Subject: Robot arm for our fittings cells

Hello,

We build inspection cells for makers of brass fittings. People lift, turn and sort the fittings by hand all day, and we want to hand that to a six-axis collaborative robot arm on its own pedestal, with a pneumatic gripper. It works beside people without a fence. We need 600 a year.

Reach is 1,100 mm and payload 5 kg at the tool face, gripper included. The fittings are 19 mm across and weigh up to 0.2 kg. Repeatability should be ±0.05 mm. The base should reach 130°/s and the last three axes 200°/s. These four must each turn a full turn both ways, with wires and air following. If power fails, the arm must hold its load in any pose, and a technician must be able to free each joint by hand.

Two people carry it in, so arm, pedestal and gripper together stay under 35 kg. There is brass dust and some splashing: IP54.

These are fixed:
- Table: six holes for M8 on a 76 mm circle, bolted from below. Trays 90 mm high stand in front and at both sides, and leave a clear circle of 170 mm.
- Tool face: ISO 9409-1-50-4-M6.
- Our cabinet: 48 V and CAN through an M23 connector. The motor supply gives 12 A, or 25 A for a second; a separate safe supply gives 1 A. Ordinary work should draw about 250 W.
- Air: two 6 mm hoses from a valve behind the table.

The arm will be built by a contract maker with machining, sheet metal, welding and assembly of its own. It has regular suppliers for castings, forgings, mouldings, extrusions, springs, circuit boards, heat treatment and coatings.

Regards,
Cell engineering

**Design reasoning**

## What a 1,100 mm stretch asks of each axis

At the stated reach, the worst hold is the arm stretched level. The payload alone puts 5 × 9.81 × 1.1 = 54 N m on the shoulder. With the arm's own weight I estimate 146 N m there and 63 N m at the elbow. At a wrist the load hangs up to √(109² + 95²) = 145 mm out, which is 7 N m, or about 10 with the wrist's own weight.

The links are 514 and 477 mm, and the wrist adds 109: together 1,100 mm to the last axis.

## Choices that the limits settle

| Question | Taken | Rejected | Why it loses |
|---|---|---|---|
| Reducer | strain wave | planetary, 3 arcmin of play | 0.96 mm at 1,100 mm, against ±0.05 |
| Shoulder gear | size 32, 178 N m | the elbow's size 25 | 84 N m is under 146 |
| Wrist | three like joints, offset | in-line wrist with a fork | the fork stops a full turn |
| Upper arm | 92 mm tube | the forearm's 73 mm tube | half as stiff |
| Air | conduit outside | hoses through the joints | two 6 mm hoses need 12 mm; a wrist's lined bore is 9 |
| Brake | pin into a slipping star | pin into a wheel fixed to the shaft | it must stop the rotor dead |

On the tube: the payload bends the upper arm by 41 N m × 514 mm / (69 GPa × 954,000 mm⁴) = 0.32 mrad, about 0.28 mm at the tool. That is steady sag, which repeatability tolerates.

On the brake: at 3,000 rpm the shoulder's magnet ring alone holds ½ × 0.19 kg × (28 mm)² × (314/s)² = 7 J. The 6.5 g star holds about 0.12 J.

## One joint in three sizes

Each joint is a complete unit: frameless motor, cup gear, crossed roller bearing, brake, two absolute encoders and drive board round a hollow shaft. Base and shoulder share their works; the three wrists are identical. With the gear at 75% efficiency:

| Axis | Must hold, N m | Gear rated / peak, N m | Motor needs at rated torque / gives, N m | Brake slips at, N m | Speed |
|---|---|---|---|---|---|
| Base | 0 on a level table | 178 / 330 | 1.98 / 2.4 | 264 | 150°/s |
| Shoulder | 146 | 178 / 330 | 1.98 / 2.4 | 264 | 150°/s |
| Elbow | 63 | 84 / 200 | 1.12 / 1.25 | 160 | 180°/s |
| Each wrist | 10 | 24 / 54 | 0.32 / 0.42 | 40 | 230°/s |

The brake's slip comes from a wave spring that squeezes the star between two bronze washers. At the shoulder that is 340 N × 2 faces × 0.2 × 16.1 mm = 2.2 N m, times 120. Nothing needs adjusting.

The output encoder has 19 bits: 2π × 1,100 / 2¹⁹ = 0.013 mm at full reach. The crossed roller bearing takes the tilting load. Its tilt rating must be confirmed with the order.

## Joining joints to tubes

At every coupling a spigot sits in a port, clocked by one dowel and held by a ring of radial screws. An O-ring seals it and a stretched band covers the heads. The forearm's root has a wrist's diameter but the elbow's moment. At the 200 N m peak, twelve M4 carry 4 × 200 / (12 × 0.069) = 0.97 kN each; the wrists' own couplings use eight M3.

Collars are bonded 25 mm deep into the tubes, with four M3 each. At peak torque the bond sees about 2.4 MPa in either tube.

## Standing among the trays

The table's 76 mm bolt circle fits inside a 108 mm column, so a tapped disc in the column's lower end takes the bolts. At the shoulder's 330 N m peak each bolt sees up to 4 × 330 / (6 × 0.076) = 2.9 kN. Gussets widen the stance to 152 mm. The deck plate's underside is 108.9 mm up, above the trays, and the deck closes the open foot.

## Pieces and how they are made

At 600 arms a year, castings and mouldings suit the shells, and bar, tube and sheet suit the rest.

| Pieces | Material | Process and what it asks |
|---|---|---|
| Housings, forearm adapter | A356 | gravity cast on a sand core, since the room behind each port is wider than its mouth; seats milled |
| Foot | A356 | gravity cast with 2° draft, milled |
| Caps | PC-ABS | injection moulded, 1° draft, walls 2.2 to 3 mm |
| Arm tubes | 6063-T6 | extruded, sawn, ends bored, anodised |
| Collars, spacers, stator carriers, support plates | 6061-T6 | turned, drilled, flats and slots milled; paired seats in one chucking |
| Output flanges | 7075-T6 | turned, anodised |
| Rotor shafts | C45 | turned, slots milled, hardened under the seal, ground |
| Cable tubes | 16MnCr5 | turned, case hardened, ground for seal and bearing |
| Brake stars, cup washers | spring steel | cut from sheet |
| Friction washers | phosphor bronze | cut from sheet |
| Cable plates | 5052-H32 | cut from sheet |
| Heat blocks | 6061-T6 | sawn, milled |
| Sliding rings; gaskets and seam seals | acetal; foam | cut from sheet |
| Bands; light ring | silicone | moulded; cut |
| Drive and tool boards; insulator | FR4; PET | board supplier; cut film |
| Tool housing, tool flange, gripper mount | 6061-T6 | turned, drilled, milled, anodised |
| Fingers | C45 | sawn, milled, nickel plated |
| Pedestal | S235 | sawn tube and laser-cut plate, welded, deck ground flat |

Motors, gears, bearings, seals, encoders, solenoids, gripper, connectors and screws are bought. The gears are made to order with hollow hubs, and the two larger motors are wound to order.

## Wires inside, air outside

Power and CAN run from board to board through the hollow shafts and twist there. The shoulder's passage is 149 mm long, so a full turn is 360 / 0.149 = 2,420° a metre. I estimate that the wires bear 2,550, and that the first two wrists have only about 3% in hand.

The safe supply alone feeds brakes and gate drivers. Without it no bridge switches and every pin springs in.

The hoses run in a braided conduit with four free loops, held by straps, two tie bases and a clamp at the gripper.

## Assembly and service

The circular spline slides over the still-round cup in full view, through the housing's open back. The motor unit follows, its rotor turned slowly as the wave generator enters. Flange, encoders, board and bus wires come next, and each joint's wires are tested on the bench. The arm then goes together from the foot outward, each plug led through the next port. Then the caps close, and tool flange, gripper and conduit go on. With a cap off, the wires stay tied to a plate on its own posts.

## Check against the brief

Three changes called for below are not yet in the model that follows, and release waits for them: a longer hose loop behind the wrists, a smaller load on the safe supply, and a guard against overtwisted wires.

| Target | Verdict |
|---|---|
| Reach 1,100 mm | met |
| 5 kg at the tool face | gears and motors hold it: 146 of 178, 63 of 84, 10 of 24 N m; the bearings' tilt rating is to be confirmed |
| Fittings of 0.2 kg | met: 2 × 45 N × 0.2 = 18 N of grip against 2 N of weight |
| ±0.05 mm | to be tested |
| 130 and 200°/s | rated 150 and 230; to be tested under load |
| Full turn each way | axes met; wires to be tested; hoses missed |
| Holds without power | brakes slip at 1.8 times the load or more; to be tested. With air alone the grip would need the valve to keep it, so the gripper has a closing spring. A fitting at rest needs 2 / (2 × 0.2) = 5 N a jaw; the spring gives 15 N, and takes as much from the opening, which moves only the fingers. Tests of a power failure in mid-move must show whether 15 N is enough. The valve must not feed the opening side when power fails |
| Freed by hand | a knob under each cap pulls the pin; the pull under load is to be tested |
| Under 35 kg | 26.5 kg estimated; a tally of the pieces gives nearer 29.5; to be weighed |
| IP54, 250 W, work without a fence | to be tested |
| Table and trays | met: 152 mm in 170, underside at 108.9 over 90 |
| Tool face, M23 connector, two hoses | met |
| Supply currents | motor supply to be tested; safe supply missed: 1.08 A at full load, against 1 A |
| 600 a year | processes chosen for it; not costed |

What I accept, and what must change:

- **Hoses.** Near the ends of travel they bend to about R9 behind the wrists, where they should have R18. Routine work there will wear them early. The free loop behind the wrists must be longer, by as much as a trial over both full turns shows; it may then catch on the trays, which the same trial must rule out.
- **Power.** Rated torque at top speed takes the shoulder alone to 178 × 2.62 / 0.7 / 48 = 13.9 A, above the steady 12 A. The controller plans all moves within the supply.
- **Safe supply.** Six drive boards at 4.7 W, six held brakes at 1.5 W and the tool board at 14.7 W take 52 / 48 = 1.08 A, before converter losses. The 0.6 A for tool socket and lamps must be cut until all this fits, with a brake pulling.
- **Brake play.** With three arms on the star, the shoulder could drop up to 1° before the pin catches: 19 mm at full reach. The star would then slip up to 146 / (264 − 146) = 1.24 times as far again, which makes 43 mm in all. So it has six arms, which halves this to 21 mm; tests must show that the pin still catches at full speed and that the remaining drop can't hurt a hand. That is from rest. In a downward move at 150°/s, the payload's 21 J and the magnet ring's 7 J alone add 28 / (264 − 146) = 0.24 rad of slip, 260 mm at full reach. A lower speed limit for such moves must be worked out before release.
- **Hand release.** The cap must come off first, and the link must be held. The instructions call for a second person, who takes the weight before the pin is pulled: at full reach 146 / 1.1 = 133 N under the tool.
- **Contact sensing.** It relies on motor current, through the gear's friction. The controller limits speed and torque to what contact forces measured on the arm allow, which may slow the work. These forces are still to be measured.
- **Travel.** There are no hard stops, and the elbow is useful to about ±160°. A joint freed by hand can therefore overtwist its wires: base and wrists still need a stop past the full turn, or a mark that shows the turn.

design.py (build123d, millimetres) builds the pieces and their assembly, and ends with product, the parts list, where each made piece names the folder of its shop programs. Its other words: bodies: what moves as one, the first standing still; joins: how the copies of a body hold; joints: a tree, each at 0 in the pose drawn; stops: copies that meet at the end of a range; couples: gears, screws, belts and cables; order: each copy with the way it comes from, and how far; show: about six seconds of the product at work; stands: false if it is held, hung or bolted down; mounted: what a wall, door or bench holds; yearly: how many are made in a year; spec: the ratings, loads, sizes and flows of such a product; drives: what moves each axis; tools: tool points with their payload; harnesses: wires and cables with their ends, holds and runs, cut to length. Part 1 of 4:

FILE: design.py
"""Six-axis collaborative arm, 1100 mm reach and 5 kg payload, on its pedestal, with a pneumatic gripper."""
import functools
import math
from dataclasses import dataclass
from types import SimpleNamespace

from build123d import *


UPPER_ARM, FOREARM = 514, 477  # J2 to J3, J3 to J4
LEAN, DROP, TILT = 24.5, 30.3, 1  # upper arm forward of upright; forearm, and the axis of wrist 2, below level

# Pedestal
PEDESTAL_H, PEDESTAL_TURN = 118, 15
COLUMN_D, COLUMN_WALL = 107.95, 4
SOLE_D, SOLE_T, SOLE_PCD, SOLE_BORE = COLUMN_D - 2 * COLUMN_WALL - 0.2, 12.7, 76, 30  # it lies inside the column's lower end
DECK_D, DECK_T = 182, 9.1  # ground flat after welding; it closes the foot from below
GUSSET_W, GUSSET_H, GUSSET_T, GUSSET_TOE = 22, 32, 4.76, 3

# Foot
FOOT_D, FOOT_H, FOOT_RIM, FOOT_NECK, FOOT_WALL, FOOT_EDGE = 178, 50, 6, 41.5, 5, 0.5
FOOT_PCD, FOOT_SEAT, FOOT_POCKET, FOOT_BOSS = 150, 11, 21, 30
FOOT_SLOT, FOOT_SLOT_H = 1.5, 10  # the second dowel stands in a slot
INLET_Y, INLET_Z, INLET_W, INLET_THREAD = 87, 18, 34, 20  # pad of the M23 socket, at the back
EARTH_R, EARTH_Z = 58, 18  # boss of the earth screw
CLIP_X, CLIP_Y, CLIP_Z, CLIP_BORE, CLIP_T, CLIP_W = 10, 56, 22, 4, 1, 9  # boss and clip that hold the wires behind the socket
FLANGE_CLIP_Y = -22  # a like clip under the base's output flange

# All joints
SEAM_GAP, SLIDE_T, SEAM_FOAM = 2, 1, 1.5  # between a housing and the port that it turns on; the sliding ring, and the foam ring that presses it on the housing
BAND_T, BAND_STRETCH = 1, 0.8  # captive in its rebate over the coupling screws; its bore is moulded this much smaller
CORD, CORD_IN, GROOVE_W, GROOVE_H = 1.5, 3, 2, 1.15  # O-ring, greased into a groove in the spigot's end
LEDGE_W, LEDGE_T = 8.5, 5.5  # the port's floor
DOWEL_D, DOWEL_L, DOWEL_IN, DOWEL_OUT = 3, 8, 5.2, 2.5  # it stands this far inside the spigot's rim, and this far out of its end
PLAY, SLIP, TIGHT = 0.04, 0.1, 0.01  # off a pilot in a turned bore, off one in a milled bore, and on or off a ball bearing's seat
WEB_DOWEL_L, PLATE_DOWEL_D, PLATE_DOWEL_L = 12, 2, 6  # they clock roller bearing, spacer and support plate
WEB_CLEAR, WEB_RELIEF = 0.6, 4  # faced behind the housing's web: over the spacer's diameter, and high
TAPER_FROM, TAPER_TO = 3.5, 10  # the barrel swells from the seam between these heights
CAP_DRAFT, CAP_BEAD, CAP_BEAD_H = 1, 0.3, 2.8
CAP_BOSS, CAP_WELL, CAP_FLOOR = 9, 6, 1.8
RIM_RELIEF = 1.2  # round the base's cap, where the port rises above the rim
BUSH_D, BUSH_FLANGE, BUSH_HOLE = 4.5, 0.5, 4.8  # a steel bush in each boss pilots the cap in the cable plate, and bears the screw's force
GASKET_T, GASKET_GAP = 3, 2  # closed-cell foam, which takes up the tolerances of the stack under the cap
FLANGE_TOP, PILOT_H = 3, 2  # where the output flange meets the roller bearing
GRIP_SHIM, CUP_WASHER_T = 0.15, 1.52  # under and on the flexspline's boss
SPRING_BITE = 0.15  # a wave spring is drawn this far into each face that it presses
KEY_W, KEY_SEAT, DOG_SEAT = 3, 1.1, 1  # a key drives the wave generator; two dog-point screws, sunk in the shaft, take its thrust
PLATE_PILOT, PLATE_LIP, LEAD_SLOT = 1.5, 1, 12  # support plate
# The bus plug, 11 wide and 10 over its latch at most, passes from the port along a flat on the stator carrier, and through slots in support plate and board
FLAT_WALL, FLAT_H, BUS_SLOT, BUS_CORNER, BOARD_SLOT = 1.5, 19, 22, 5.6, 13
BOARD_T, CABLE_PLATE_T, CABLE_ARM, CABLE_EYE, LINER_T = 1.6, 2.28, 6, 9, 0.5
TIE_TONGUE, TIE_HOOK, TIE_ROOM = 3.5, (5, 2.4), 3.2  # the cable plate's tongue, the hook at its end, and the room for the tie
TIE_ASIDE, TIE_DROP, ARMS_MEET = 1.6, 1.1, 3  # the wires lie along the tongue's lower edge; the arms meet off the axis, which leaves room for the fingers
POST_APART = 9  # the cable plate is screwed to two posts of its own, this far from the cap's
TIE_HOLE, TIE_TO_SLOT = 2.7, 9  # the bus wires are tied to the board, this far before they go down its slot
CODE_LIFT, CODE_H, CODE_GAP, CODE_DISC, CODE_LIP, CODE_HUB = 0.4, 4, 0.5, 1, 0.6, 3  # encoder rings, one on each side of their reader
READER_T, READER_FOOT = 4.6, 5
RING_TO = CODE_LIFT + CODE_H  # this and the next two stand above the support plate
READER_TO = RING_TO + CODE_GAP + READER_T
DISC_FROM = READER_TO + CODE_GAP
ENCODER_TURN, BRAKE_TURN = 239, 301  # where their leads come up through the drive board
BLOCK_L, BLOCK_W, BLOCK_H, BLOCK_Y, PAD_T = 25, 19.05, 14.287, 13.8, 3  # heat block and gap pad under the power transistors
BRAKE_TEETH, BRAKE_PIN, BRAKE_STROKE, PIN_GAP, TAB_W = 6, 5, 2.5, 0.5, 4
SOLENOID_D, SOLENOID_H, SOLENOID_NOSE, NOSE_PITCH, NOSE_L = 13, 13, 8, 0.75, 9.8
STEM_D, KNOB_D, KNOB_LIFT = 2.5, 7, 3  # hand release, above the drive board

# Tubes, collars and the forearm's adapter
UPPER_TUBE_D, FORE_TUBE_D = 92, 73.025
TUBE_WALL, SEAT_WALL = 3.5, 3  # as extruded, and where the ends are bored for the collars
SHOULDER_FLARE, ELBOW_FLARE, FORE_FLARE = 17, 8, 10  # from the port to the tube's end
LAP, LAP_SCREW, BOND = 25, 17, 0.1  # a collar inside its tube
COLLAR_GAP = 0.3  # a collar seats on its spigot's end alone: its shoulder stands clear of the port
ADAPTER_RISE, ADAPTER_RUN, ADAPTER_WALL = 62, 72, 4

# Tool end: ISO 9409-1-50-4-M6
TOOL_H, LIGHT_H, TOOL_PLATE, TOOL_BOSS_H = 20, 4, 7, 7
TOOL_BOSS_D, TOOL_PCD, TOOL_RECESS, TOOL_RECESS_H, TOOL_PIN = 63, 50, 31.5, 6, 6
TOOL_FACE = TOOL_H + LIGHT_H + TOOL_PLATE + TOOL_BOSS_H
TOOL_ROOM, TOOL_THROAT, TOOL_NECK, TOOL_SHELF, TOOL_SOCKET_Z, TOOL_WINDOW = 55, 41, 62, 12.5, 14.5, 12
TOOL_BOARD_D, TOOL_BOARD_BORE, INSULATOR_T, TOOL_TIE_R = 54, 13, 0.5, 9
TOOL_DOWEL_D, TOOL_DOWEL_L, TOOL_DOWEL_IN, TOOL_DOWEL_TURNS = 4, 14, 6, (60, 235)  # unevenly spaced, so that the flange goes on one way only
TOOL_FLAT = 0.5  # the socket's seal bears on a flat
LIGHT_FREE, LAMP_R, TONGUE_W = 5, 23.5, 8  # the light ring also seals the tool end, and has a tongue over each lamp
LAMP_TURNS = range(72, 360, 90)  # on the tool board, which lies face down

# Gripper
MOUNT_D, MOUNT_H, MOUNT_CUP = 68, 28, 6.5
PIN_IN, PIN_OUT = 7, 5  # the mount's diamond pin
GRIPPER_W, GRIPPER_T, GRIPPER_H, GRIPPER_PITCH, GRIPPER_CORNER = 42, 25, 52, 32, 3
SWITCH_X, SWITCH_D, SWITCH_MOUTH = 8, 4.2, 2.8  # grooves for round reed switches, two in each broad face
CROSS_PITCH, CROSS_Z = 28, 38  # counterbored holes for mounting it on its side
RAIL_W, RAIL_T, RAIL_H, RAIL_PIN_X = 50, 20, 9, 5
JAW_X, JAW_W, JAW_T, JAW_H, JAW_IN, JAW_OUT = 15, 8, 14, 12, 3, 4
FINGER_BAR, FINGER_L, FINGER_STEP = 19.05, 42, 15
FINGER_TIP, TIP_STEP, TIP_TAPER, TIP_ANGLE, FINGER_EDGE = 13, 4, 7, 30, 2  # the tip's length, how far it is set back, and how it thins; chamfer along the back
WORK_D, WORK_SEAT = 19, 1.5  # the brass fittings that it moves, and the depth of their round seat in each tip
AIR_PORTS = ((14, -0.5), (29, -0.9))  # below the gripper's back, and how steeply each elbow points down
HOSE_D, FITTING_D, FITTING_RISE, FITTING_REACH = 6, 11.5, 13, 18

# Conduit and straps
CONDUIT_D, STRAP_T = 13, 2  # the conduit is a braided sleeve round both hoses
WIDE_STRAP, NARROW_STRAP = 45, 25
CLAMP_W, CLAMP_T, CLAMP_REACH, CLAMP_Z, CLAMP_TURN, CLAMP_RISE = 12, 2, 16, 10, 160, 35  # the conduit's clamp behind the gripper mount, and the angle at which the conduit leaves it
SPACER_D, SPACER_H, CLAMP_SUNK = 8, 6, 1  # it stands on a spacer in a spot face
TIE_BASE, TIE_BASE_H, TIE_BASE_AT, TIE_BASE_TURN = (19, 13), 5, 210, -30  # a spare cable-tie base on the forearm, this far from J4
BARREL_BASE = (20, 28)  # a larger one on the back of the base's and the shoulder's barrel holds the conduit between their loops
BARREL_TIES = ((136, 116, 26), (137, 21, 43))  # each one's turn from the port, its height, and the conduit's slant across it

# Electrics: the pins of each plug in order
VOLTS = 48
SAFE, FUSED = "+48V_SAFE", "+48V_FUSED"
BUS = ("+48V", "GND", SAFE, "CANH", "+48V", "GND", SAFE, "CANL")
FUSED_BUS, TOOL_BUS = tuple(FUSED if net == "+48V" else net for net in BUS), (SAFE, "GND", "CANH", "CANL")
BUS_AMPS, WRIST_AMPS, WRIST_FUSE = 12, 2.9, 10  # a wrist draws 2.9 A at rated torque and top speed: 96 W at 70%
BRAKE_NETS, ENCODER_NETS = (SAFE, "BRAKE"), ("+5V", "GND", "CLOCK", "MOTOR_DATA", "OUTPUT_DATA")
TOOL_NETS = ("RS485_A", "RS485_B", "IN_1", "IN_0", "+24V", "OUT_1", "OUT_0", "GND")
SOCKET_AIM, TOOL_BUS_TURN = 51, 310  # the motor's socket points at its notch, and the half bridges lie across this way

PITCH = {2: 0.4, 2.5: 0.45, 3: 0.5, 4: 0.7, 5: 0.8, 6: 1, 8: 1.25, 20: 1.5}
CLEAR = {2: 2.4, 2.5: 2.9, 3: 3.4, 4: 4.5, 5: 5.5, 6: 6.6, 8: 9}
HEAD = {2: 3.8, 2.5: 4.5, 3: 5.5, 4: 7, 5: 8.5, 6: 10, 8: 13}  # ISO 4762
KEY = {2: 1.5, 2.5: 2, 3: 2.5, 4: 3, 5: 4, 6: 5, 8: 6}
DOG = {3: 2, 4: 2.5}  # ISO 4028
SUNK = 0.2  # countersunk heads lie this far under a round face
UP, DOWN = (Align.CENTER, Align.CENTER, Align.MIN), (Align.CENTER, Align.CENTER, Align.MAX)


def polar(r, turn, z=0):
    return Vector(r * math.cos(math.radians(turn)), r * math.sin(math.radians(turn)), z)


def slope(degrees):
    return math.tan(math.radians(degrees))


@dataclass(frozen=True)
class Screws:
    """A ring of n screws, M d x length, on a circle; the first stands at start degrees."""
    n: int
    d: float
    length: float
    pcd: float = 0
    start: float = 0

    def axial(self, z, way=1):
        """Their places at height z, heads toward +z or -z."""
        return [Location(polar(self.pcd / 2, self.start + 360 * k / self.n, z), (0 if way > 0 else 180, 0, 0)) for k in range(self.n)]

    def radial(self, r, z):
        """Their places round a cylinder, heads outward."""
        turns = [360 * (k + 0.5) / self.n for k in range(self.n)]
        return [Plane(polar(r, t, z), (0, 0, 1), polar(1, t)).location for t in turns]


@dataclass
class Holes:
    """Like holes; each place has z pointing out of the metal. kind: drill, ream or tap."""
    places: list
    d: float
    depth: float
    kind: str = "drill"
    blind: bool = False
    well: tuple = ()  # counterbore: diameter, depth
    sink: float = 0  # countersink: diameter
    fine: float = 0  # pitch of a fine thread

    @property
    def pitch(self):
        return self.fine or PITCH[self.d]

    @property
    def drilled(self):
        """A blind thread is drilled deeper than it is tapped."""
        return self.depth + (2 * self.pitch if self.kind == "tap" and self.blind else 0)


@dataclass(frozen=True)
class Strap:
    """It stands at this far along its link. The conduit's loop lies turn degrees behind the link's top, on a pad; it slants round the tube by skew, and away from it by tilt."""
    tube: float
    width: float
    at: float
    turn: float
    pad: float
    skew: float = 0
    tilt: float = 0
    buckle: float = 0  # the turn, from the loop, at which a cam buckle stands out

    @property
    def eye(self):
        return Plane(((self.tube + CONDUIT_D) / 2 + self.pad, 0, 0), z_dir=(slope(self.tilt), slope(self.skew), 1))


class JointSize:
    """One size of joint. z runs from the output seam to the cap; the side port looks along +x. shell names its housing, cap and gasket, if they are its own."""
    cap_slope, cap_low, crown = 20, 10, 2  # the rim's slope, the cap's least height, and the rise of its dome

    def __init__(self, **sizes):
        self.shell = sizes["name"]
        self.__dict__.update(sizes)
        self.roller_from = 2 + self.tie.d
        self.roller_to = self.roller_from + self.roller_w
        self.web_to = self.roller_to + 2 + self.tie.d
        self.cup_from = self.roller_to + 0.5
        self.boss_from = self.cup_from - PILOT_H
        self.cup_to = self.cup_from + self.cup_l
        self.spline_from = self.cup_to - self.spline_w
        self.ledge_from = self.cup_to - self.spline_screws.length - 1
        self.carrier_from = self.cup_to - PILOT_H
        self.carrier_face = self.cup_to + 0.5
        self.shoulder = self.cup_to + self.carrier_t
        self.cam_from = self.spline_from - self.cam_hub_l
        self.shaft_from = self.cam_from + self.tube_seal[1] + 1
        self.seal_from = self.cup_to + 1.5
        self.thrust_from = self.seal_from + self.seal[1] + 0.5
        self.front_from = self.thrust_from + self.thrust_groove[1]
        self.front_to = self.front_from + self.ball[1]
        self.carrier_floor = self.thrust_from + self.ball[1]
        self.stack_from = self.carrier_floor + 1 + self.end_turn
        self.stack_to = self.stack_from + self.stack
        self.brake_from = self.stack_to + 2
        self.star_from = self.brake_from + self.spring_h + self.star_t
        self.snap_from = self.star_from + 2 * self.star_t
        self.snap_to = self.snap_from + self.snap_t
        self.rear_from = self.snap_to + self.snap_edge
        self.rear_to = self.rear_from + self.ball[1]
        self.carrier_to = self.rear_from + PLATE_PILOT
        self.plate_to = self.rear_to + self.preload[3] + PLATE_LIP
        self.coil_from = self.star_from + self.star_t + PIN_GAP + NOSE_L
        self.shaft_to = self.plate_to + RING_TO
        self.tube_from, self.tube_to = 3 - self.grip, self.plate_to + DISC_FROM + CODE_H - CODE_LIP
        self.board_from = self.plate_to + self.pillar_h
        self.board_to = self.board_from + BOARD_T
        self.bridge_from = self.board_to + self.post_h
        self.bridge_to = self.bridge_from + CABLE_PLATE_T
        self.sleeve = self.stator + 10
        self.flat = self.stator / 2 + FLAT_WALL
        self.board = self.pillars.pcd + 8
        self.keepers = Screws(2, self.tie.d, self.keeper_l, self.tie.pcd, 90)
        self.plate_screws = Screws(4, 2.5, 2 * self.ball[1] + 2, self.stator + 5, 45)
        self.reader_screws = Screws(3, 2, 16, self.code + READER_FOOT + 1, 30)
        self.key_seat = Plane((self.shaft / 2 - KEY_SEAT, 0, self.shaft_from + 1.5 + self.key_l / 2), (0, 0, 1), (1, 0, 0))
        rise = slope(self.cap_slope)
        self.rim = Plane((0, 0, self.top - self.cap_low - rise * self.barrel / 2), (1, 0, rise), (-rise, 0, 1))
        self.port = Plane((self.port_x, 0, self.port_z), (0, 1, 0), (1, 0, 0))


# Shaft, bearings, brake and encoders: shoulder and elbow share one set, the wrists another
LARGE_SET = dict(kit="Large", tube=20, tube_bore=17, shaft=25, shaft_step=28, ball=(37, 7), ball_name=6805, preload=(31, 36.6, 0.4, 1.6), steady=(27, 4), steady_name=6704,
                 seal=(32, 4), tube_seal=(26, 4), cam_hub=36, cam_hub_l=13, key_l=16, set_screw=(4, 6), thrust_ring=(1.65, 0.53), thrust_groove=(24.1, 0.66),
                 star_t=1.21, star_hub=36, tooth=(6, 2), pin_r=28.5, spring_h=3.5, spring_strip=0.46, snap_t=1.3, snap_edge=1.5, snap_groove=(26.6, 1.5),
                 code=38, pillar_h=17, post_h=8, tie_r=12, notch_r=34, bus_r=31, bus_back=25, lead_r=26, lane_r=15.5, motor_socket=("MR30", 13.2))
SMALL_SET = dict(kit="Small", tube=12, tube_bore=10, shaft=17, shaft_step=19, ball=(26, 5), ball_name=6803, preload=(21.4, 25.6, 0.3, 1.4), steady=(18, 4), steady_name=6701,
                 seal=(23, 3), tube_seal=(18, 3), cam_hub=26, cam_hub_l=10, key_l=10, set_screw=(3, 5), thrust_ring=(1.14, 0.46), thrust_groove=(16.3, 0.56),
                 star_t=0.91, star_hub=25, tooth=(4.5, 1.6), pin_r=20, spring_h=2.7, spring_strip=0.3, snap_t=0.99, snap_edge=1, snap_groove=(18, 1.1),
                 code=26, pillar_h=15, post_h=6, tie_r=9, notch_r=27, bus_r=21, bus_back=22, lead_r=20, lane_r=10.5, motor_socket=("Micro-Fit 1x3", 8.9))
# Stretched level with 5 kg, the arm asks 146 N m of the shoulder and 63 of the elbow. The first line of each size is its outside
SIZE_32 = dict(name="Shoulder", barrel=132, seam=127, port_x=83, top=160, blend=5, cap_wall=3, pillars=Screws(6, 3, 8, 108, 30),
               wall=4.5, spigot=117, grip=11, coupling=Screws(12, 4, 10), bore=121, tie=Screws(12, 4, 65, 113.6, 15), roller_w=16, race=92, pilot=56,
               flange=Screws(8, 6, 16, 76), gear=32, ratio=120, teeth_d=81.3, spline=107, spline_w=14, spline_screws=Screws(12, 5, 22, 96), cup_l=38,
               boss=52, boss_t=3.5, cup=Screws(12, 6, 16, 41), carrier_t=12, stator=85, stack=23, end_turn=5.5, air_gap=63, rotor_bore=51, stator_rim=2.2,
               rated=178, peak=330, speed=150, motor="2.4 N m, wound to order for 0.14 N m/A", amps=14, grams=(350, 110, 400, 560, 850, 460, 190),
               spring_turns=4, spring_free=5.3, spring_force=340, keeper_l=30, cup_room=85, buses=(BUS, BUS), bus_aim=47, block_x=-15.5, **LARGE_SET)
BASE = JointSize(shell="Base", port_z=100, cap_edge=8, cap_slope=0, cap_low=14, **SIZE_32)  # the shoulder's works in a housing that stands low beside it, under a level cap
SHOULDER = JointSize(port_z=78, cap_edge=6, **SIZE_32)
ELBOW = JointSize(name="Elbow", barrel=102, seam=98.5, port_z=72, port_x=63, top=147, blend=2.5, cap_edge=4, cap_wall=2.6, pillars=Screws(3, 3, 8, 85, 90),
                  wall=3.5, spigot=90, grip=9, coupling=Screws(12, 3, 8), bore=92.5, tie=Screws(12, 3, 50, 86.6, 15), roller_w=13, race=70, pilot=42,
                  flange=Screws(8, 5, 12, 56), gear=25, ratio=100, teeth_d=63.5, spline=81, spline_w=10, spline_screws=Screws(16, 4, 16, 73), cup_l=32,
                  boss=40, boss_t=3.5, cup=Screws(8, 4, 10, 30), carrier_t=9, stator=70, stack=18, end_turn=5, air_gap=51, rotor_bore=40, stator_rim=2,
                  rated=84, peak=200, speed=180, motor="1.25 N m, wound to order for 0.13 N m/A", amps=8.6, grams=(125, 57, 180, 270, 370, 270, 112),
                  spring_turns=3, spring_free=5.3, spring_force=250, keeper_l=25, cup_room=65, buses=(FUSED_BUS, BUS), bus_aim=60, block_x=-8, **LARGE_SET)
WRIST = JointSize(name="Wrist", barrel=81, seam=78, port_z=57, port_x=52, top=118, blend=2, cap_edge=10, cap_low=12, crown=5, cap_wall=2.2, pillars=Screws(3, 3, 8, 64, 90),
                  wall=3.5, spigot=69, grip=9, coupling=Screws(8, 3, 8), bore=72, tie=Screws(8, 3, 40, 66, 22.5), roller_w=10, race=52, pilot=30,
                  flange=Screws(8, 3, 12, 42), gear=17, ratio=100, teeth_d=43.2, spline=60, spline_w=6.5, spline_screws=Screws(12, 3, 12, 54), cup_l=24,
                  boss=28, boss_t=3.5, cup=Screws(6, 3, 10, 20), carrier_t=9, stator=50, stack=14, end_turn=4, air_gap=35, rotor_bore=26, stator_rim=1.6,
                  rated=24, peak=54, speed=230, motor="0.42 N m", amps=3.7, grams=(58, 26, 55, 140, 170, 112, 49),
                  spring_turns=2, spring_free=4.2, spring_force=90, keeper_l=20, cup_room=45, buses=(BUS, BUS), bus_aim=55, block_x=None, **SMALL_SET)
# The forearm's root has the wrist's diameters and the elbow's moment, so its coupling is deeper and has more and thicker screws
FORE_ROOT = SimpleNamespace(name="Forearm", seam=WRIST.seam, spigot=WRIST.spigot, grip=16, coupling=Screws(12, 4, 10))

UPPER_TUBE_L = UPPER_ARM - SHOULDER.port_x - SHOULDER_FLARE - ELBOW.port_x - ELBOW_FLARE
FORE_TUBE_L = FOREARM - ADAPTER_RUN - WRIST.port_x - 2 * FORE_FLARE
COLUMN_L = PEDESTAL_H - DECK_T
ADAPTER_PORT = Plane((ADAPTER_RUN, 0, -ADAPTER_RISE), (0, 1, 0), (1, 0, 0))
FOOT_PORT = Plane.XY.offset(FOOT_H)
FLANGE_CLIP = Location((CLIP_X, FLANGE_CLIP_Y, -SHOULDER.grip), (180, 0, 0))
FOOT_BOLTS, FOOT_DOWELS, LAP_SCREWS = Screws(4, 8, 20, FOOT_PCD, 45), Screws(2, 8, 16, FOOT_PCD + 4), Screws(4, 3, 6)
TOOL_SCREWS, TOOL_BOARD_SCREWS, MOUNT_SCREWS = Screws(6, 3, 12, 70, 30), Screws(3, 2.5, 5, 46.5), Screws(4, 6, 16, TOOL_PCD, 45)
CODE_SCREWS, BLOCK_SCREWS, POST_SCREWS = Screws(2, 2, 3), Screws(2, 2.5, 16, 6, 90), Screws(2, 3, 6)
SHOULDER_STRAP, BUCKLE_STRAP = Strap(UPPER_TUBE_D, WIDE_STRAP, 125, 44, 13, tilt=-10), Strap(UPPER_TUBE_D, WIDE_STRAP, 408, 9, 4.5, tilt=9, buckle=169)
ELBOW_STRAP, WRIST_STRAP = Strap(FORE_TUBE_D, NARROW_STRAP, 99, 75, 4, skew=-24), Strap(FORE_TUBE_D, NARROW_STRAP, 399, 51, 5, skew=21, tilt=-1)
SOLE_BOLTS = Screws(6, 8, 30, SOLE_PCD, 30)  # they come up through the table


def half_section(*corners):
    """The half section of a round piece, through corners (diameter, z); a third number is a chamfer there or, if negative, a radius."""
    with BuildSketch() as section:
        with BuildLine():
            Polyline(*[(c[0] / 2, c[1]) for c in corners], close=True)
        make_face()
        for d, z, size in (c for c in corners if len(c) == 3):
            corner = section.vertices().sort_by_distance((d / 2, z, 0))[0]
            if size > 0:
                chamfer(corner, size)
            else:
                fillet(corner, -size)
    return Plane.XZ * section.sketch


def ring_section(inner, outer, low, high):
    return half_section((inner, low), (outer, low), (outer, high), (inner, high))


def hole_shape(h, above=0.2):
    """One hole, from just above its mouth."""
    mouth = [(h.d, above)]
    if h.well:
        mouth = [(h.well[0], above), (h.well[0], -h.well[1]), (h.d, -h.well[1])]
    if h.sink:
        mouth = [(h.sink + 2 * above, above), (h.d, (h.d - h.sink) / 2)]
    core = [(h.d - h.pitch, -h.depth), (h.d - h.pitch, -h.drilled)] if h.drilled > h.depth else []
    with BuildPart() as hole:
        revolve(half_section((0, above), *mouth, (h.d, -h.depth), *core, (0, -h.drilled)), Axis.Z)
    return hole.part


def drill(*patterns):
    """Cuts these holes in the part that is being built."""
    for holes in patterns:
        cutter = hole_shape(holes)
        with Locations(*holes.places):
            add(cutter, mode=Mode.SUBTRACT)


def notches(*slots):
    """Round-ended slots that run in from a rim: (turn, radius of the end, width)."""
    with BuildSketch() as sketch:
        for turn, r, width in slots:
            with Locations(Location(polar(r + 40, turn), turn)):
                SlotOverall(80, width)
    return sketch.sketch


def turned(section, *patterns):
    """A round piece with its holes."""
    with BuildPart() as piece:
        revolve(section, Axis.Z)
        drill(*patterns)
    return piece.part


def well(d, depth):
    return HEAD[d] + 0.5, depth


# The coupling: a spigot on an output flange or collar sits in a port, on a dowel, under a ring of radial screws.

def port_cuts(j):
    """The socket, with its lead-in, and the rebate for the band."""
    return [half_section((0, -j.grip), (j.spigot, -j.grip), (j.spigot, -0.4), (j.spigot + 0.8, 0), (0, 0)), ring_section(j.seam - 2 * BAND_T, j.seam + 4, -j.grip, 0)]


def port_holes(j, port=Plane.XY):
    r = j.seam / 2 - BAND_T
    return [Holes([port.location * p for p in j.coupling.radial(r, -j.grip / 2)], CLEAR[j.coupling.d], r - j.spigot / 2 + 0.3, sink=2.24 * j.coupling.d + 2 * SUNK),
            Holes([port.location * Pos(j.spigot / 2 - DOWEL_IN, 0, -j.grip)], DOWEL_D + 0.1, DOWEL_OUT + 0.5, blind=True)]


def cut_port(j, port=Plane.XY):
    for section in port_cuts(j):
        revolve(port * section, Axis(port.origin, port.z_dir), mode=Mode.SUBTRACT)
    drill(*port_holes(j, port))


def spigot_holes(j):
    """All blind, so that none passes the O-ring by."""
    return [Holes(j.coupling.radial(j.spigot / 2, -j.grip / 2), j.coupling.d, j.coupling.length - 2.2, "tap", True),
            Holes([Location((j.spigot / 2 - DOWEL_IN, 0, -j.grip), (180, 0, 0))], DOWEL_D, DOWEL_L - DOWEL_OUT, "ream", True)]


def cord_bore(j):
    return j.spigot - 2 * CORD_IN


def spigot_piece(j, section, *patterns):
    """A round piece that ends in a spigot, with the O-ring's groove."""
    groove = ring_section(cord_bore(j), cord_bore(j) + 2 * GROOVE_W, -j.grip, GROOVE_H - j.grip)
    with BuildPart() as piece:
        revolve(section, Axis.Z)
        revolve(groove, Axis.Z, mode=Mode.SUBTRACT)
        drill(*patterns)
    return piece.part


# Housing and cap

def housing_skin(j, stock=0, rim_stock=0):
    """Barrel and side port, blended; stock lengthens both. A sloped rim is cut later."""
    top = (j.top if j.cap_slope else j.rim.origin.Z) + rim_stock
    barrel = half_section((0, SEAM_GAP - stock), (j.seam, SEAM_GAP - stock), (j.seam, TAPER_FROM, -6), (j.barrel, TAPER_TO - 1, -6), (j.barrel, top), (0, top))
    with BuildPart() as skin:
        revolve(Rot(0, 0, 180) * barrel, Axis.Z)
        with BuildSketch(Plane((0, 0, j.port_z), (0, 0, 1), (1, 0, 0))):
            Circle(j.seam / 2)
        extrude(amount=j.port_x + stock)
        fillet(skin.edges().filter_by(GeomType.BSPLINE), j.blend)
    return skin.part


def housing_room(j, stock=1.5, prints=1, under=0):
    """What the sand core leaves free: the roller bearing's seat, the web's bore, the room for gear and motor, and the port, whose window reaches below the next cable tube."""
    room, throat = j.barrel - 2 * j.wall - under, j.spigot - 2 * LEDGE_W
    front, web = j.bore - 2 * stock, web_bore(j) - 2 * stock
    wide, floor = j.seam - 2 * j.wall - 2, 0.3 * j.barrel - j.port_x
    main = half_section((0, -prints), (front, -prints), (front, j.roller_to - stock, -1.5), (web, j.roller_to - stock), (web, j.web_to + stock), (room, j.web_to + stock, -2),
                        (room, j.top + prints), (0, j.top + prints))
    side = half_section((0, prints), (throat, prints), (throat, -j.grip - LEDGE_T), (wide, -j.grip - LEDGE_T - 4), (wide, floor), (0, floor))
    with BuildPart() as core:
        revolve(j.port * side, Axis(j.port.origin, j.port.z_dir))
        Cylinder(j.barrel / 2, j.port_z - j.tube, align=UP, rotation=(0, 0, 180), mode=Mode.SUBTRACT)
        if not j.cap_slope:  # the window ends under the rim
            split(bisect_by=j.rim.offset(-LEDGE_T), keep=Keep.BOTTOM)
        revolve(Rot(0, 0, 180) * main, Axis.Z)
    return core.part


def web_bore(j):
    return j.spline + 0.4


def housing_bore(j):
    """The roller bearing seats on the web's front, and the spacer of gear and motor on its back."""
    return half_section((0, SEAM_GAP), (j.bore + 0.8, SEAM_GAP), (j.bore, SEAM_GAP + 0.4), (j.bore, j.roller_to), (web_bore(j), j.roller_to), (web_bore(j), j.web_to),
                        (j.bore + WEB_CLEAR, j.web_to), (j.bore + WEB_CLEAR, j.web_to + WEB_RELIEF), (0, j.web_to + WEB_RELIEF))


def stack_dowel(j, z, way=1):
    """The dowels that clock roller bearing, spacer and stator carrier stand between the long screws, toward the port."""
    return Location((j.tie.pcd / 2, 0, z), (0 if way > 0 else 180, 0, 0))


def housing_holes(j):
    web = j.web_to - j.roller_to
    return [Holes(j.tie.axial(j.roller_to, -1) + j.keepers.axial(j.roller_to, -1), CLEAR[j.tie.d], web), Holes([stack_dowel(j, j.roller_to, -1)], DOWEL_D, web, "ream")]


def housing(j):
    skin, room = housing_skin(j), housing_room(j)
    with BuildPart() as piece:
        add(skin)
        add(room, mode=Mode.SUBTRACT)
        if j.cap_slope:
            split(bisect_by=j.rim, keep=Keep.BOTTOM)
        else:
            with Locations(j.rim):
                Cylinder(j.barrel / 2 + RIM_RELIEF, j.seam, align=UP, rotation=(0, 0, 180), mode=Mode.SUBTRACT)
        revolve(Rot(0, 0, 180) * housing_bore(j), Axis.Z, mode=Mode.SUBTRACT)
        drill(*housing_holes(j))
        cut_port(j, j.port)
    return piece.part


def make_base_housing():
    return housing(BASE)


def make_shoulder_housing():
    return housing(SHOULDER)


def make_elbow_housing():
    return housing(ELBOW)


def make_wrist_housing():
    return housing(WRIST)


def cap_section(j, grow=0):
    """The drafted, domed drum from which the cap is cut; grow moves its faces outward."""
    low = j.top - j.cap_low - slope(j.cap_slope) * j.barrel - 2
    edge = j.barrel + 2 * grow - 2 * slope(CAP_DRAFT) * (j.top + grow - low)
    top = j.top + j.crown / 2 + grow
    return half_section((0, low), (j.barrel + 2 * grow, low), (edge, top - j.crown, -(j.cap_edge + grow)), (0.4 * j.barrel, top, -0.1 * j.barrel ** 2 / j.crown), (0, top))


def cap_bosses(j):
    """Where the screw bosses stand on the cable plate."""
    with BuildSketch(Plane.XY.offset(j.bridge_to)) as seats:
        with Locations(*j.pillars.axial(0)):
            Circle(CAP_BOSS / 2)
    return seats.sketch


def cap_outside(j):
    """The cap before it is hollowed: drum, bead round the rim, and wells for the screws."""
    bosses = cap_bosses(j)
    with BuildPart() as outside:
        Cylinder(j.barrel / 2 + CAP_BEAD, j.top, align=UP)
        split(bisect_by=j.rim.offset(GASKET_GAP + CAP_BEAD_H), keep=Keep.BOTTOM)
        revolve(cap_section(j), Axis.Z)
        split(bisect_by=j.rim.offset(GASKET_GAP), keep=Keep.TOP)
        extrude(bosses, 2 * CAP_FLOOR, taper=-CAP_DRAFT)  # each boss rises from its seat on the cable plate, above the rim
        with BuildSketch(Plane.XY.offset(j.bridge_to + CAP_FLOOR)):
            with Locations(*j.pillars.axial(0)):
                Circle(CAP_WELL / 2)
        extrude(amount=j.top - j.bridge_to, taper=-CAP_DRAFT, mode=Mode.SUBTRACT)
    return outside.part


def cap_room(j):
    """The hollow under the cap, round the screw bosses and the webs that tie them to the wall."""
    bosses = cap_bosses(j)
    with BuildPart() as room:
        revolve(cap_section(j, -j.cap_wall), Axis.Z)
        extrude(bosses, j.top - j.bridge_to, taper=-CAP_DRAFT, mode=Mode.SUBTRACT)
        with BuildSketch(Plane.XY.offset(j.bridge_to + 0.5)):
            with PolarLocations(j.pillars.pcd / 2 + CAP_WELL / 2 + 6, j.pillars.n, j.pillars.start):
                Rectangle(12, 0.6 * j.cap_wall)
        extrude(amount=j.top - j.bridge_to, taper=-0.5, mode=Mode.SUBTRACT)
        with Locations(*j.pillars.axial(j.bridge_to - 1)):
            Cylinder((BUSH_D - PLAY) / 2, CAP_FLOOR + 1, align=UP)
    return room.part


def cap(j):
    outside, room = cap_outside(j), cap_room(j)
    with BuildPart() as piece:
        add(outside)
        add(room, mode=Mode.SUBTRACT)
    return piece.part


def make_base_cap():
    return cap(BASE)


def make_shoulder_cap():
    return cap(SHOULDER)


def make_elbow_cap():
    return cap(ELBOW)


def make_wrist_cap():
    return cap(WRIST)


def oval(r, tilt):
    """Four arcs close to the sloped cut through a cylinder of radius r."""
    a = r / math.cos(math.radians(tilt))
    x, y = a * math.sqrt(0.5), r * math.sqrt(0.5)
    with BuildSketch() as sketch:
        with BuildLine():
            for s in (1, -1):
                ThreePointArc((s * x, -y), (s * a, 0), (s * x, y))
                ThreePointArc((-x, s * y), (0, s * r), (x, s * y))
        make_face()
    return sketch.sketch


def gasket(j):
    with BuildPart() as piece:
        extrude(oval(j.barrel / 2, j.cap_slope), GASKET_T, dir=(0, 0, 1))
        extrude(oval(j.barrel / 2 - 3.2, j.cap_slope), GASKET_T, dir=(0, 0, 1), mode=Mode.SUBTRACT)
    return piece.part


def band(j):
    """As moulded, before it is stretched on."""
    return turned(ring_section(j.seam - 2 * BAND_T - BAND_STRETCH, j.seam, 0.1 - j.grip, -0.1))


def sliding_ring(j):
    return turned(ring_section(j.spigot + 0.6, j.seam - 0.5, 0, SLIDE_T))


def seam_seal(j):
    """Closed-cell foam, squeezed by a third."""
    return turned(ring_section(j.spigot, j.seam - 2 * BAND_T, 0, SEAM_FOAM))


def make_shoulder_seam_seal():
    return seam_seal(SHOULDER)


def make_elbow_seam_seal():
    return seam_seal(ELBOW)


def make_wrist_seam_seal():
    return seam_seal(WRIST)


def make_base_gasket():
    return gasket(BASE)


def make_shoulder_gasket():
    return gasket(SHOULDER)


def make_elbow_gasket():
    return gasket(ELBOW)


def make_wrist_gasket():
    return gasket(WRIST)


def make_shoulder_band():
    return band(SHOULDER)


def make_elbow_band():
    return band(ELBOW)


def make_wrist_band():
    return band(WRIST)


def make_forearm_band():
    return band(FORE_ROOT)


def make_shoulder_sliding_ring():
    return sliding_ring(SHOULDER)


def make_elbow_sliding_ring():
    return sliding_ring(ELBOW)


def make_wrist_sliding_ring():
    return sliding_ring(WRIST)


# Inside of a joint: the made pieces

def output_flange_section(j):
    """The wires leave over a rounded mouth."""
    mouth, rim = j.tube_bore - 2 * LINER_T, SEAM_GAP - SLIDE_T / 2
    return half_section((mouth, -j.grip, -2.5), (j.spigot - SLIP, -j.grip, 0.4), (j.spigot - SLIP, rim), (j.race - 1, rim), (j.race - 1, FLANGE_TOP),
                        (j.pilot - PLAY, FLANGE_TOP), (j.pilot - PLAY, FLANGE_TOP + PILOT_H, 0.4), (j.tube, FLANGE_TOP + PILOT_H, 0.4), (j.tube, j.tube_from), (mouth, j.tube_from))


def flange_seat(j):
    """Where the heads of the flange's screws bear."""
    return FLANGE_TOP + 1.5 * j.flange.d - j.flange.length


def output_flange_holes(j):
    clip = [Holes([FLANGE_CLIP], 4, 8, "tap", True)] if j is SHOULDER else []
    return [Holes(j.flange.axial(-j.grip, -1), CLEAR[j.flange.d], j.grip + FLANGE_TOP, well=well(j.flange.d, j.grip + flange_seat(j))), *spigot_holes(j), *clip]


def output_flange(j):
    return spigot_piece(j, output_flange_section(j), *output_flange_holes(j))


def cable_tube_section(j, stock=0):
    """Bonded in the flange; the rest is ground for the lip seal and for the bearing in the encoder's reader. stock: what the grinder takes off, a side."""
    bonded, seat, step = j.tube - PLAY, j.tube - TIGHT + 2 * stock, FLANGE_TOP + PILOT_H + 1
    return half_section((j.tube_bore, j.tube_from), (bonded, j.tube_from, 0.3), (bonded, step), (seat, step + 1), (seat, j.tube_to, 0.4 + stock), (j.tube_bore, j.tube_to, 0.3))


def cable_tube(j):
    return turned(cable_tube_section(j))


def spacer_section(j):
    """The circular spline is screwed to its ledge, between two bores in line: one centres the spline, the other sits on the roller bearing's pilot."""
    inner, outer = j.spline, j.bore - SLIP
    return half_section((inner, j.web_to, 0.3), (outer, j.web_to, 0.3), (outer, j.carrier_from, 0.3), (inner, j.carrier_from, 0.3), (inner, j.spline_from),
                        (j.cup_room, j.spline_from, 0.3), (j.cup_room, j.ledge_from), (inner, j.ledge_from))


def spacer_holes(j):
    """Those of its front, and those of its back; the long screws' holes are drilled from both ends."""
    half, kept = (j.carrier_from - j.web_to) / 2 + 0.5, j.roller_from + j.keepers.length - j.web_to
    return ([Holes(j.tie.axial(j.web_to, -1), CLEAR[j.tie.d], half), Holes(j.keepers.axial(j.web_to, -1), j.keepers.d, kept + 1.5, "tap", True),
             Holes([stack_dowel(j, j.web_to, -1)], DOWEL_D + 0.1, 4.5, blind=True)],
            [Holes(j.tie.axial(j.carrier_from), CLEAR[j.tie.d], half), Holes([stack_dowel(j, j.carrier_from)], DOWEL_D, DOWEL_L - DOWEL_OUT, "ream", True),
             Holes(j.spline_screws.axial(j.spline_from), j.spline_screws.d, j.spline_from - j.ledge_from, "tap")])


def spacer(j):
    front, back = spacer_holes(j)
    return turned(spacer_section(j), *front, *back)


def boss_ring(j, thickness):
    """A flat ring with the holes of the flexspline's boss."""
    return turned(ring_section(j.tube + 1, j.boss - 0.4, 0, thickness), Holes(j.cup.axial(thickness), CLEAR[j.cup.d], thickness))


def cup_washer(j):
    return boss_ring(j, CUP_WASHER_T)


def stator_carrier_section(j):
    """It is centred on the circular spline, and seats on the spacer."""
    lip, ledge = j.shaft + 2, j.stator - 2 * j.stator_rim + 1.4
    return half_section((j.spline, j.carrier_from, 0.3), (j.bore - SLIP, j.carrier_from, 0.3), (j.bore - SLIP, j.shoulder, 0.5), (j.sleeve, j.shoulder), (j.sleeve, j.carrier_to, 0.4),
                        (j.stator + 0.05, j.carrier_to, 0.3), (j.stator + 0.05, j.stack_from), (ledge, j.stack_from), (ledge, j.carrier_floor), (j.ball[0] + 0.025, j.carrier_floor, 0.3),
                        (j.ball[0] + 0.025, j.front_from), (j.seal[0], j.front_from, 0.3), (j.seal[0], j.seal_from), (lip, j.seal_from), (lip, j.carrier_face), (j.spline, j.carrier_face))


def head_groove(j):
    """Room for the heads of the circular spline's screws: inner and outer diameter, from, to."""
    return j.spline_screws.pcd - HEAD[j.spline_screws.d] - 1, j.spline - SLIP, j.carrier_face, j.carrier_face + j.spline_screws.d


def plate_dowel(j, z):
    return Pos(0, -j.plate_screws.pcd / 2, z)


def stator_carrier_holes(j):
    return [Holes(j.tie.axial(j.carrier_from, -1), j.tie.d, j.shoulder - j.carrier_from, "tap"),
            Holes([stack_dowel(j, j.carrier_from, -1)], DOWEL_D + 0.1, DOWEL_OUT + 0.5, blind=True),
            Holes([plate_dowel(j, j.carrier_to)], PLATE_DOWEL_D, PLATE_DOWEL_L - DOWEL_OUT, "ream", True),
            Holes(j.plate_screws.axial(j.carrier_to), j.plate_screws.d, j.plate_screws.length - (j.plate_to - j.carrier_to) + 1, "tap", True)]


def stator_carrier(j):
    with BuildPart() as piece:
        revolve(stator_carrier_section(j), Axis.Z)
        revolve(ring_section(*head_groove(j)), Axis.Z, mode=Mode.SUBTRACT)
        drill(*stator_carrier_holes(j))
        with Locations((j.flat, 0, j.carrier_to - FLAT_H)):
            Box(j.sleeve, j.sleeve, j.top, align=(Align.MIN, Align.CENTER, Align.MIN), mode=Mode.SUBTRACT)
        with Locations((-j.stator / 2, 0, j.stack_to)):  # the motor's leads leave here
            Box(16, LEAD_SLOT, j.top, align=UP, mode=Mode.SUBTRACT)
    return piece.part


def rotor_journals(j):
    """The ground diameters (d, from, to): nose, the two bearings' seats, and tail."""
    return [(j.shaft - TIGHT, j.shaft_from, j.thrust_from), (j.shaft + TIGHT, j.front_from, j.front_to), (j.shaft + TIGHT, j.rear_from, j.rear_to), (j.shaft - TIGHT, j.rear_to, j.shaft_to)]


def rotor_shaft_section(j, stock=0):
    """stock: what the grinder takes off the journals, a side."""
    bore, journal, seat, stop, magnets = j.tube + 1, j.shaft + TIGHT + 2 * stock, j.rotor_bore - PLAY, j.rotor_bore + 2, j.stack_from - 2
    return half_section((bore, j.shaft_from, 0.3), (journal, j.shaft_from, 0.6 + stock), (journal, j.front_to), (j.shaft_step, j.front_to), (j.shaft_step, j.front_to + 1),
                        (stop, j.front_to + 1, 0.3), (stop, magnets), (seat, magnets), (seat, j.brake_from, 0.4), (j.shaft_step, j.brake_from),
                        (j.shaft_step, j.rear_from, 0.2), (journal, j.rear_from), (journal, j.shaft_to, 0.4 + stock), (bore, j.shaft_to, 0.3))


def snap_groove(j):
    """For the brake's retaining ring: diameter, from, to."""
    return j.snap_groove[0], j.snap_to - j.snap_groove[1], j.snap_to


def thrust_groove(j):
    """For the retaining ring before the front bearing, which takes the wave generator's thrust when the load drives the gear: diameter, from, to"""
    return j.thrust_groove[0], j.thrust_from, j.front_from


def rotor_slots(j):
    """Seats (floor, length, width) for the key and for the tabs of the friction washers."""
    length = j.rear_from - j.brake_from + TAB_W / 2
    return [(j.key_seat, j.key_l, KEY_W), (Plane((j.shaft / 2 + 0.15, 0, j.brake_from + 0.6 + length / 2), (0, 0, 1), (1, 0, 0)), length, TAB_W)]


def dog_seats(j):
    return Holes(cam_set_screws(j, j.shaft / 2), DOG[j.set_screw[0]], DOG_SEAT, blind=True)


def rotor_shaft(j):
    with BuildPart() as piece:
        revolve(rotor_shaft_section(j), Axis.Z)
        for d, low, high in (*rotor_journals(j)[::3], snap_groove(j), thrust_groove(j)):
            revolve(ring_section(d, j.rotor_bore, low, high), Axis.Z, mode=Mode.SUBTRACT)
        for floor, length, width in rotor_slots(j):
            with BuildSketch(floor):
                SlotOverall(length, width)
            extrude(amount=KEY_W, mode=Mode.SUBTRACT)
        drill(dog_seats(j))
    return piece.part


def block_place(j):
    """The heat block stands on the support plate, under the half bridges."""
    return Location((0, 0, j.plate_to), SOCKET_AIM - 90) * Pos(j.block_x, BLOCK_Y + BLOCK_W / 2)


def block_rebate():
    """It reaches over the encoder."""
    return ELBOW.code / 2 + 0.8 - BLOCK_Y, DISC_FROM + CODE_DISC + 0.7


def block_holes():
    return Holes([Pos(0, block_rebate()[0] / 2) * p for p in BLOCK_SCREWS.axial(BLOCK_H)], CLEAR[BLOCK_SCREWS.d], BLOCK_H, well=well(BLOCK_SCREWS.d, 3.5))


def make_heat_block():
    with BuildPart() as piece:
        Box(BLOCK_L, BLOCK_W, BLOCK_H, align=UP)
        with Locations((0, -BLOCK_W / 2)):
            Box(BLOCK_L, *block_rebate(), align=(Align.CENTER, Align.MIN, Align.MIN), mode=Mode.SUBTRACT)
        drill(block_holes())
    return piece.part


def support_plate_section(j):
    """The rear bearing slides in its seat, against a wave washer."""
    lip, seat, seat_to = j.preload[0], j.ball[0] + 2 * TIGHT, j.plate_to - PLATE_LIP
    return half_section((seat, j.rear_from, 0.3), (j.stator, j.rear_from, 0.3), (j.stator, j.carrier_to), (j.board - 1, j.carrier_to, 0.3), (j.board - 1, j.plate_to, 0.3),
                        (lip, j.plate_to), (lip, seat_to), (seat, seat_to))


def support_plate_holes(j):
    """For its own screws and dowel, pillars, solenoid, reader and heat block."""
    rim, hub, sunk = j.plate_to - j.carrier_to, j.plate_to - j.rear_from, round(j.plate_to - j.coil_from, 2)
    holes = [Holes(j.plate_screws.axial(j.plate_to), CLEAR[j.plate_screws.d], rim), Holes(j.pillars.axial(j.plate_to), 3, rim, "tap"),
             Holes([Pos(j.pin_r, 0, j.plate_to)], SOLENOID_NOSE, hub, "tap", well=(SOLENOID_D + 0.5, sunk) if sunk else (), fine=NOSE_PITCH),
             Holes(j.reader_screws.axial(j.plate_to), j.reader_screws.d, hub, "tap"), Holes([plate_dowel(j, j.plate_to)], PLATE_DOWEL_D + 0.1, rim)]
    if j.block_x:
        holes.append(Holes([block_place(j) * Pos(0, 0, -BLOCK_H) * p for p in block_holes().places], BLOCK_SCREWS.d, hub, "tap"))
    return holes


def lead_notch(j):
    """In the support plate, for the motor's leads."""
    return 180, j.sleeve / 2 - 2, LEAD_SLOT


def support_plate(j):
    with BuildPart() as piece:
        revolve(support_plate_section(j), Axis.Z)
        drill(*support_plate_holes(j))
        extrude(notches(lead_notch(j)), j.top, mode=Mode.SUBTRACT)
        with BuildSketch():
            with Locations((j.flat, 0)):
                RectangleRounded(j.board / 2, BUS_SLOT, BUS_CORNER, align=(Align.MIN, Align.CENTER))
        extrude(amount=j.top, mode=Mode.SUBTRACT)
    return piece.part


def lying_sockets(j):
    """The mouths of the two bus sockets and the motor's socket on a drive board; x points out of each."""
    r = j.pillars.pcd / 2
    motor = j.lane_r + polar(r, SOCKET_AIM).X - j.motor_socket[1]
    return [Location(polar(j.bus_r, 270), 90), Location(polar(r, 0) - polar(j.bus_back, -j.bus_aim), -j.bus_aim), Location(polar(r, 180) + polar(motor, SOCKET_AIM), 180 + SOCKET_AIM)]


def plate_posts(j, z):
    """The places of the cable plate's two posts, one on each side of the wires that it holds."""
    r = j.pillars.pcd / 2
    return [Pos(polar(r, 270 + side * (60 - math.degrees(POST_APART / r)), z)) for side in (-1, 1)]


def drive_board(j, pegs=True):
    slots = notches((0, j.pin_r - KNOB_D / 2 - 1, BOARD_SLOT), (180, j.notch_r, LEAD_SLOT), *[(turn, j.notch_r, 7) for turn in (ENCODER_TURN, BRAKE_TURN)])
    *buses, motor = lying_sockets(j)
    with BuildPart() as piece:
        revolve(ring_section(j.tube + 2, j.board, 0, BOARD_T), Axis.Z)
        extrude(slots, BOARD_T, mode=Mode.SUBTRACT)
        drill(Holes(j.pillars.axial(BOARD_T) + plate_posts(j, BOARD_T), 3.2, BOARD_T), Holes([buses[1] * Pos(j.bus_back - TIE_TO_SLOT, 4, BOARD_T)], TIE_HOLE, BOARD_T))
        if pegs:  # of the sockets
            drill(Holes([mouth * Pos(-3.2, y, BOARD_T) for mouth in buses for y in (-3.75, 3.75)], 1.7, BOARD_T))
            if j.motor_socket[0] != "MR30":
                drill(Holes([motor * Pos(-4.6, 0, BOARD_T)], 3, BOARD_T))
    return piece.part

def cable_plate(j):
    """Three arms and a hooked tongue, to which the twisting wires are tied. It stays on its posts when the cap is off, and its eyes centre the cap."""
    r = j.pillars.pcd / 2
    lug, neck = math.degrees(POST_APART / r), j.tie_r + TIE_ROOM / 2
    with BuildPart() as piece:
        with BuildSketch():
            for turn in (90, 210, 330):
                with BuildLine(mode=Mode.PRIVATE):
                    arm = Line((0, ARMS_MEET), polar(r, turn))
                SlotArc(arm, CABLE_ARM)
            with Locations((TIE_ASIDE, -neck)):
                Rectangle(TIE_TONGUE, neck, align=(Align.MIN, Align.MIN))
                Rectangle(*TIE_HOOK, align=(Align.MIN, Align.MAX))
            for start, sweep in ((30, 120), (210, 120)) if j.pillars.n > 3 else ((210, lug), (330 - lug, lug)):
                with BuildLine(mode=Mode.PRIVATE):
                    arc = CenterArc((0, 0), r, start, sweep)
                SlotArc(arc, CABLE_ARM)
            with Locations(*j.pillars.axial(0)):
                Circle(CABLE_EYE / 2)
                Circle(BUSH_HOLE / 2, mode=Mode.SUBTRACT)
            with Locations(*plate_posts(j, 0)):
                Circle(CABLE_EYE / 2 - 0.5)
                Circle(1.6, mode=Mode.SUBTRACT)
        extrude(amount=CABLE_PLATE_T)
    return piece.part


def make_shoulder_output_flange():
    return output_flange(SHOULDER)


def make_elbow_output_flange():
    return output_flange(ELBOW)


def make_wrist_output_flange():
    return output_flange(WRIST)


def make_shoulder_cable_tube():
    return cable_tube(SHOULDER)


def make_elbow_cable_tube():
    return cable_tube(ELBOW)


def make_wrist_cable_tube():
    return cable_tube(WRIST)


def make_shoulder_spacer():
    return spacer(SHOULDER)


def make_elbow_spacer():
    return spacer(ELBOW)


def make_wrist_spacer():
    return spacer(WRIST)


def make_shoulder_cup_washer():
    return cup_washer(SHOULDER)


def make_elbow_cup_washer():
    return cup_washer(ELBOW)


def make_wrist_cup_washer():
    return cup_washer(WRIST)


def make_shoulder_stator_carrier():
    return stator_carrier(SHOULDER)


def make_elbow_stator_carrier():
    return stator_carrier(ELBOW)


def make_wrist_stator_carrier():
    return stator_carrier(WRIST)


def make_shoulder_rotor_shaft():
    return rotor_shaft(SHOULDER)


def make_elbow_rotor_shaft():
    return rotor_shaft(ELBOW)


def make_wrist_rotor_shaft():
    return rotor_shaft(WRIST)


def make_shoulder_support_plate():
    return support_plate(SHOULDER)


def make_elbow_support_plate():
    return support_plate(ELBOW)


def make_wrist_support_plate():
    return support_plate(WRIST)


def make_shoulder_drive_board():
    return drive_board(SHOULDER)


def make_elbow_drive_board():
    return drive_board(ELBOW)


def make_wrist_drive_board():
    return drive_board(WRIST)


def make_shoulder_cable_plate():
    return cable_plate(SHOULDER)


def make_elbow_cable_plate():
    return cable_plate(ELBOW)


def make_wrist_cable_plate():
    return cable_plate(WRIST)


# Pin brake. A thin star of spring steel is squeezed between two bronze washers, keyed to the shaft, by a wave spring that stands between a shoulder and a retaining ring.
# It slips at 2.2, 1.6 and 0.4 N m: at shoulder, elbow and wrist that is 1.8, 2.5 and 3.9 times the loaded arm's weight, and under the joint's peak.
# If the pin catches it at full speed, only the star (6.5 or 2.6 g) is stopped dead, and its arms and ring spring under the blow

def toothed_ring(j):
    """Tapered arms, with long gaps for the pin to drop into."""
    root, tip = j.star_hub / 2 - 2, j.pin_r + 2
    with BuildPart() as piece:
        with BuildSketch() as star:
            Circle(j.star_hub / 2)
            with PolarLocations(0, BRAKE_TEETH, 180 / BRAKE_TEETH):
                Polygon((root, -j.tooth[0] / 2), (tip, -j.tooth[1] / 2), (tip, j.tooth[1] / 2), (root, j.tooth[0] / 2), align=None)
            fillet([v for v in star.vertices() if math.hypot(v.X, v.Y) < j.pin_r and abs(v.Y) > 1], j.star_hub / 9)
            fillet([v for v in star.vertices() if math.hypot(v.X, v.Y) > tip], 0.5)
            Circle(j.shaft_step / 2 + 0.125, mode=Mode.SUBTRACT)
        extrude(amount=j.star_t)
    return piece.part


def friction_washer(j):
    with BuildPart() as piece:
        with BuildSketch():
            Circle(j.star_hub / 2)
            Circle(j.shaft_step / 2 + 0.125, mode=Mode.SUBTRACT)
            with Locations((j.shaft / 2 + 0.3, 0)):
                Rectangle(2, TAB_W - 0.25, align=(Align.MIN, Align.CENTER))
        extrude(amount=j.star_t)
    return piece.part


def make_large_friction_washer():
    return friction_washer(ELBOW)


def make_small_friction_washer():
    return friction_washer(WRIST)


def make_large_toothed_ring():
    return toothed_ring(ELBOW)


def make_small_toothed_ring():
    return toothed_ring(WRIST)


# Upper arm and forearm

def collar_section(j, tube, flare):
    """The port's spigot, a flare to the tube's diameter, and the lap that is bonded inside the tube."""
    lap, throat = tube - 2 * SEAT_WALL - 2 * BOND, j.spigot - 2 * j.coupling.length - 2
    inner = min(lap - 2 * LAP_SCREWS.length - 1, throat)
    inside = [(inner, flare - 3), (throat, -1)] if inner < throat else []
    return half_section((throat, -j.grip, 0.5), (j.spigot - SLIP, -j.grip, 0.4), (j.spigot - SLIP, COLLAR_GAP), (j.seam, COLLAR_GAP, 0.4), (j.seam, 3, -1.5), (tube, flare - 2, -3), (tube, flare),
                        (lap, flare), (lap, flare + LAP, 1), (inner, flare + LAP, 1), *inside)


def collar_holes(j, tube, flare):
    lap = tube / 2 - SEAT_WALL - BOND
    return [*spigot_holes(j), Holes(LAP_SCREWS.radial(lap, flare + LAP_SCREW), LAP_SCREWS.d, LAP_SCREWS.length - 2, "tap", True)]


def collar(j, tube, flare):
    return spigot_piece(j, collar_section(j, tube, flare), *collar_holes(j, tube, flare))


SHOULDER_COLLAR, ELBOW_COLLAR = (SHOULDER, UPPER_TUBE_D, SHOULDER_FLARE), (ELBOW, UPPER_TUBE_D, ELBOW_FLARE)
ROOT_COLLAR, FOREARM_COLLAR = (FORE_ROOT, FORE_TUBE_D, FORE_FLARE), (WRIST, FORE_TUBE_D, FORE_FLARE)


def make_shoulder_collar():
    return collar(*SHOULDER_COLLAR)


def make_elbow_collar():
    return collar(*ELBOW_COLLAR)


def make_forearm_root_collar():
    return collar(*ROOT_COLLAR)


def make_forearm_collar():
    return collar(*FOREARM_COLLAR)


def tube_section(d, length):
    seat, bore, deep = d - 2 * SEAT_WALL, d - 2 * TUBE_WALL, LAP + 1
    return half_section((seat, 0, 0.5), (d, 0), (d, length), (seat, length, 0.5), (seat, length - deep), (bore, length - deep - 1), (bore, deep + 1), (seat, deep))


def tube_holes(d, length):
    places = LAP_SCREWS.radial(d / 2, LAP_SCREW) + LAP_SCREWS.radial(d / 2, length - LAP_SCREW)
    return [Holes(places, CLEAR[LAP_SCREWS.d], SEAT_WALL + 0.3, sink=2.24 * LAP_SCREWS.d + 2 * SUNK)]


def make_upper_arm_tube():
    return turned(tube_section(UPPER_TUBE_D, UPPER_TUBE_L), *tube_holes(UPPER_TUBE_D, UPPER_TUBE_L))


def make_forearm_tube():
    return turned(tube_section(FORE_TUBE_D, FORE_TUBE_L), *tube_holes(FORE_TUBE_D, FORE_TUBE_L))


def adapter_bend(wall=0):
    """A quarter bend that narrows from the elbow's diameter to the forearm's; with a wall, the room inside it."""
    pivot, steps = Vector(ADAPTER_RUN - FORE_ROOT.grip, 0, -ELBOW.grip), 6
    with BuildPart() as bend:
        for k in range(steps + 1):
            c, s, _ = polar(1, 90 * k / steps)
            centre = pivot - Vector(pivot.X * c, 0, (ADAPTER_RISE + pivot.Z) * s)
            inward = Vector(ELBOW.seam * c, 0, FORE_ROOT.seam * s) / 2
            with BuildSketch(Plane(centre, inward, inward.cross(Vector(0, -1, 0)))):
                Circle(inward.length - wall)
        loft()
    return bend.part


ADAPTER_ENDS = ((ELBOW, Plane((0, 0, 0), (0, 1, 0), (0, 0, 1))), (FORE_ROOT, ADAPTER_PORT))


def adapter_skin(stock=0):
    """The bend with a cuff at each end, whose outside is the band's seat."""
    bend = adapter_bend()
    with BuildPart() as skin:
        add(bend)
        for j, port in ADAPTER_ENDS:
            with Locations(port.offset(stock)):
                Cylinder(j.seam / 2 - 0.3, stock + j.grip, align=DOWN)
    return skin.part


def adapter_room(prints=1, over=0):
    bend = adapter_bend(ADAPTER_WALL - over)
    with BuildPart() as room:
        add(bend)
        for j, port in ADAPTER_ENDS:
            split(bisect_by=port.offset(-j.grip - LEDGE_T), keep=Keep.BOTTOM)
        for j, port in ADAPTER_ENDS:
            with Locations(port.offset(prints)):
                Cylinder(j.spigot / 2 - LEDGE_W, prints + j.grip + LEDGE_T + 1, align=DOWN)
    return room.part


def make_forearm_adapter():
    skin, room = adapter_skin(), adapter_room()
    with BuildPart() as piece:
        add(skin)
        add(room, mode=Mode.SUBTRACT)
        for j, port in ADAPTER_ENDS:
            cut_port(j, port)
    return piece.part
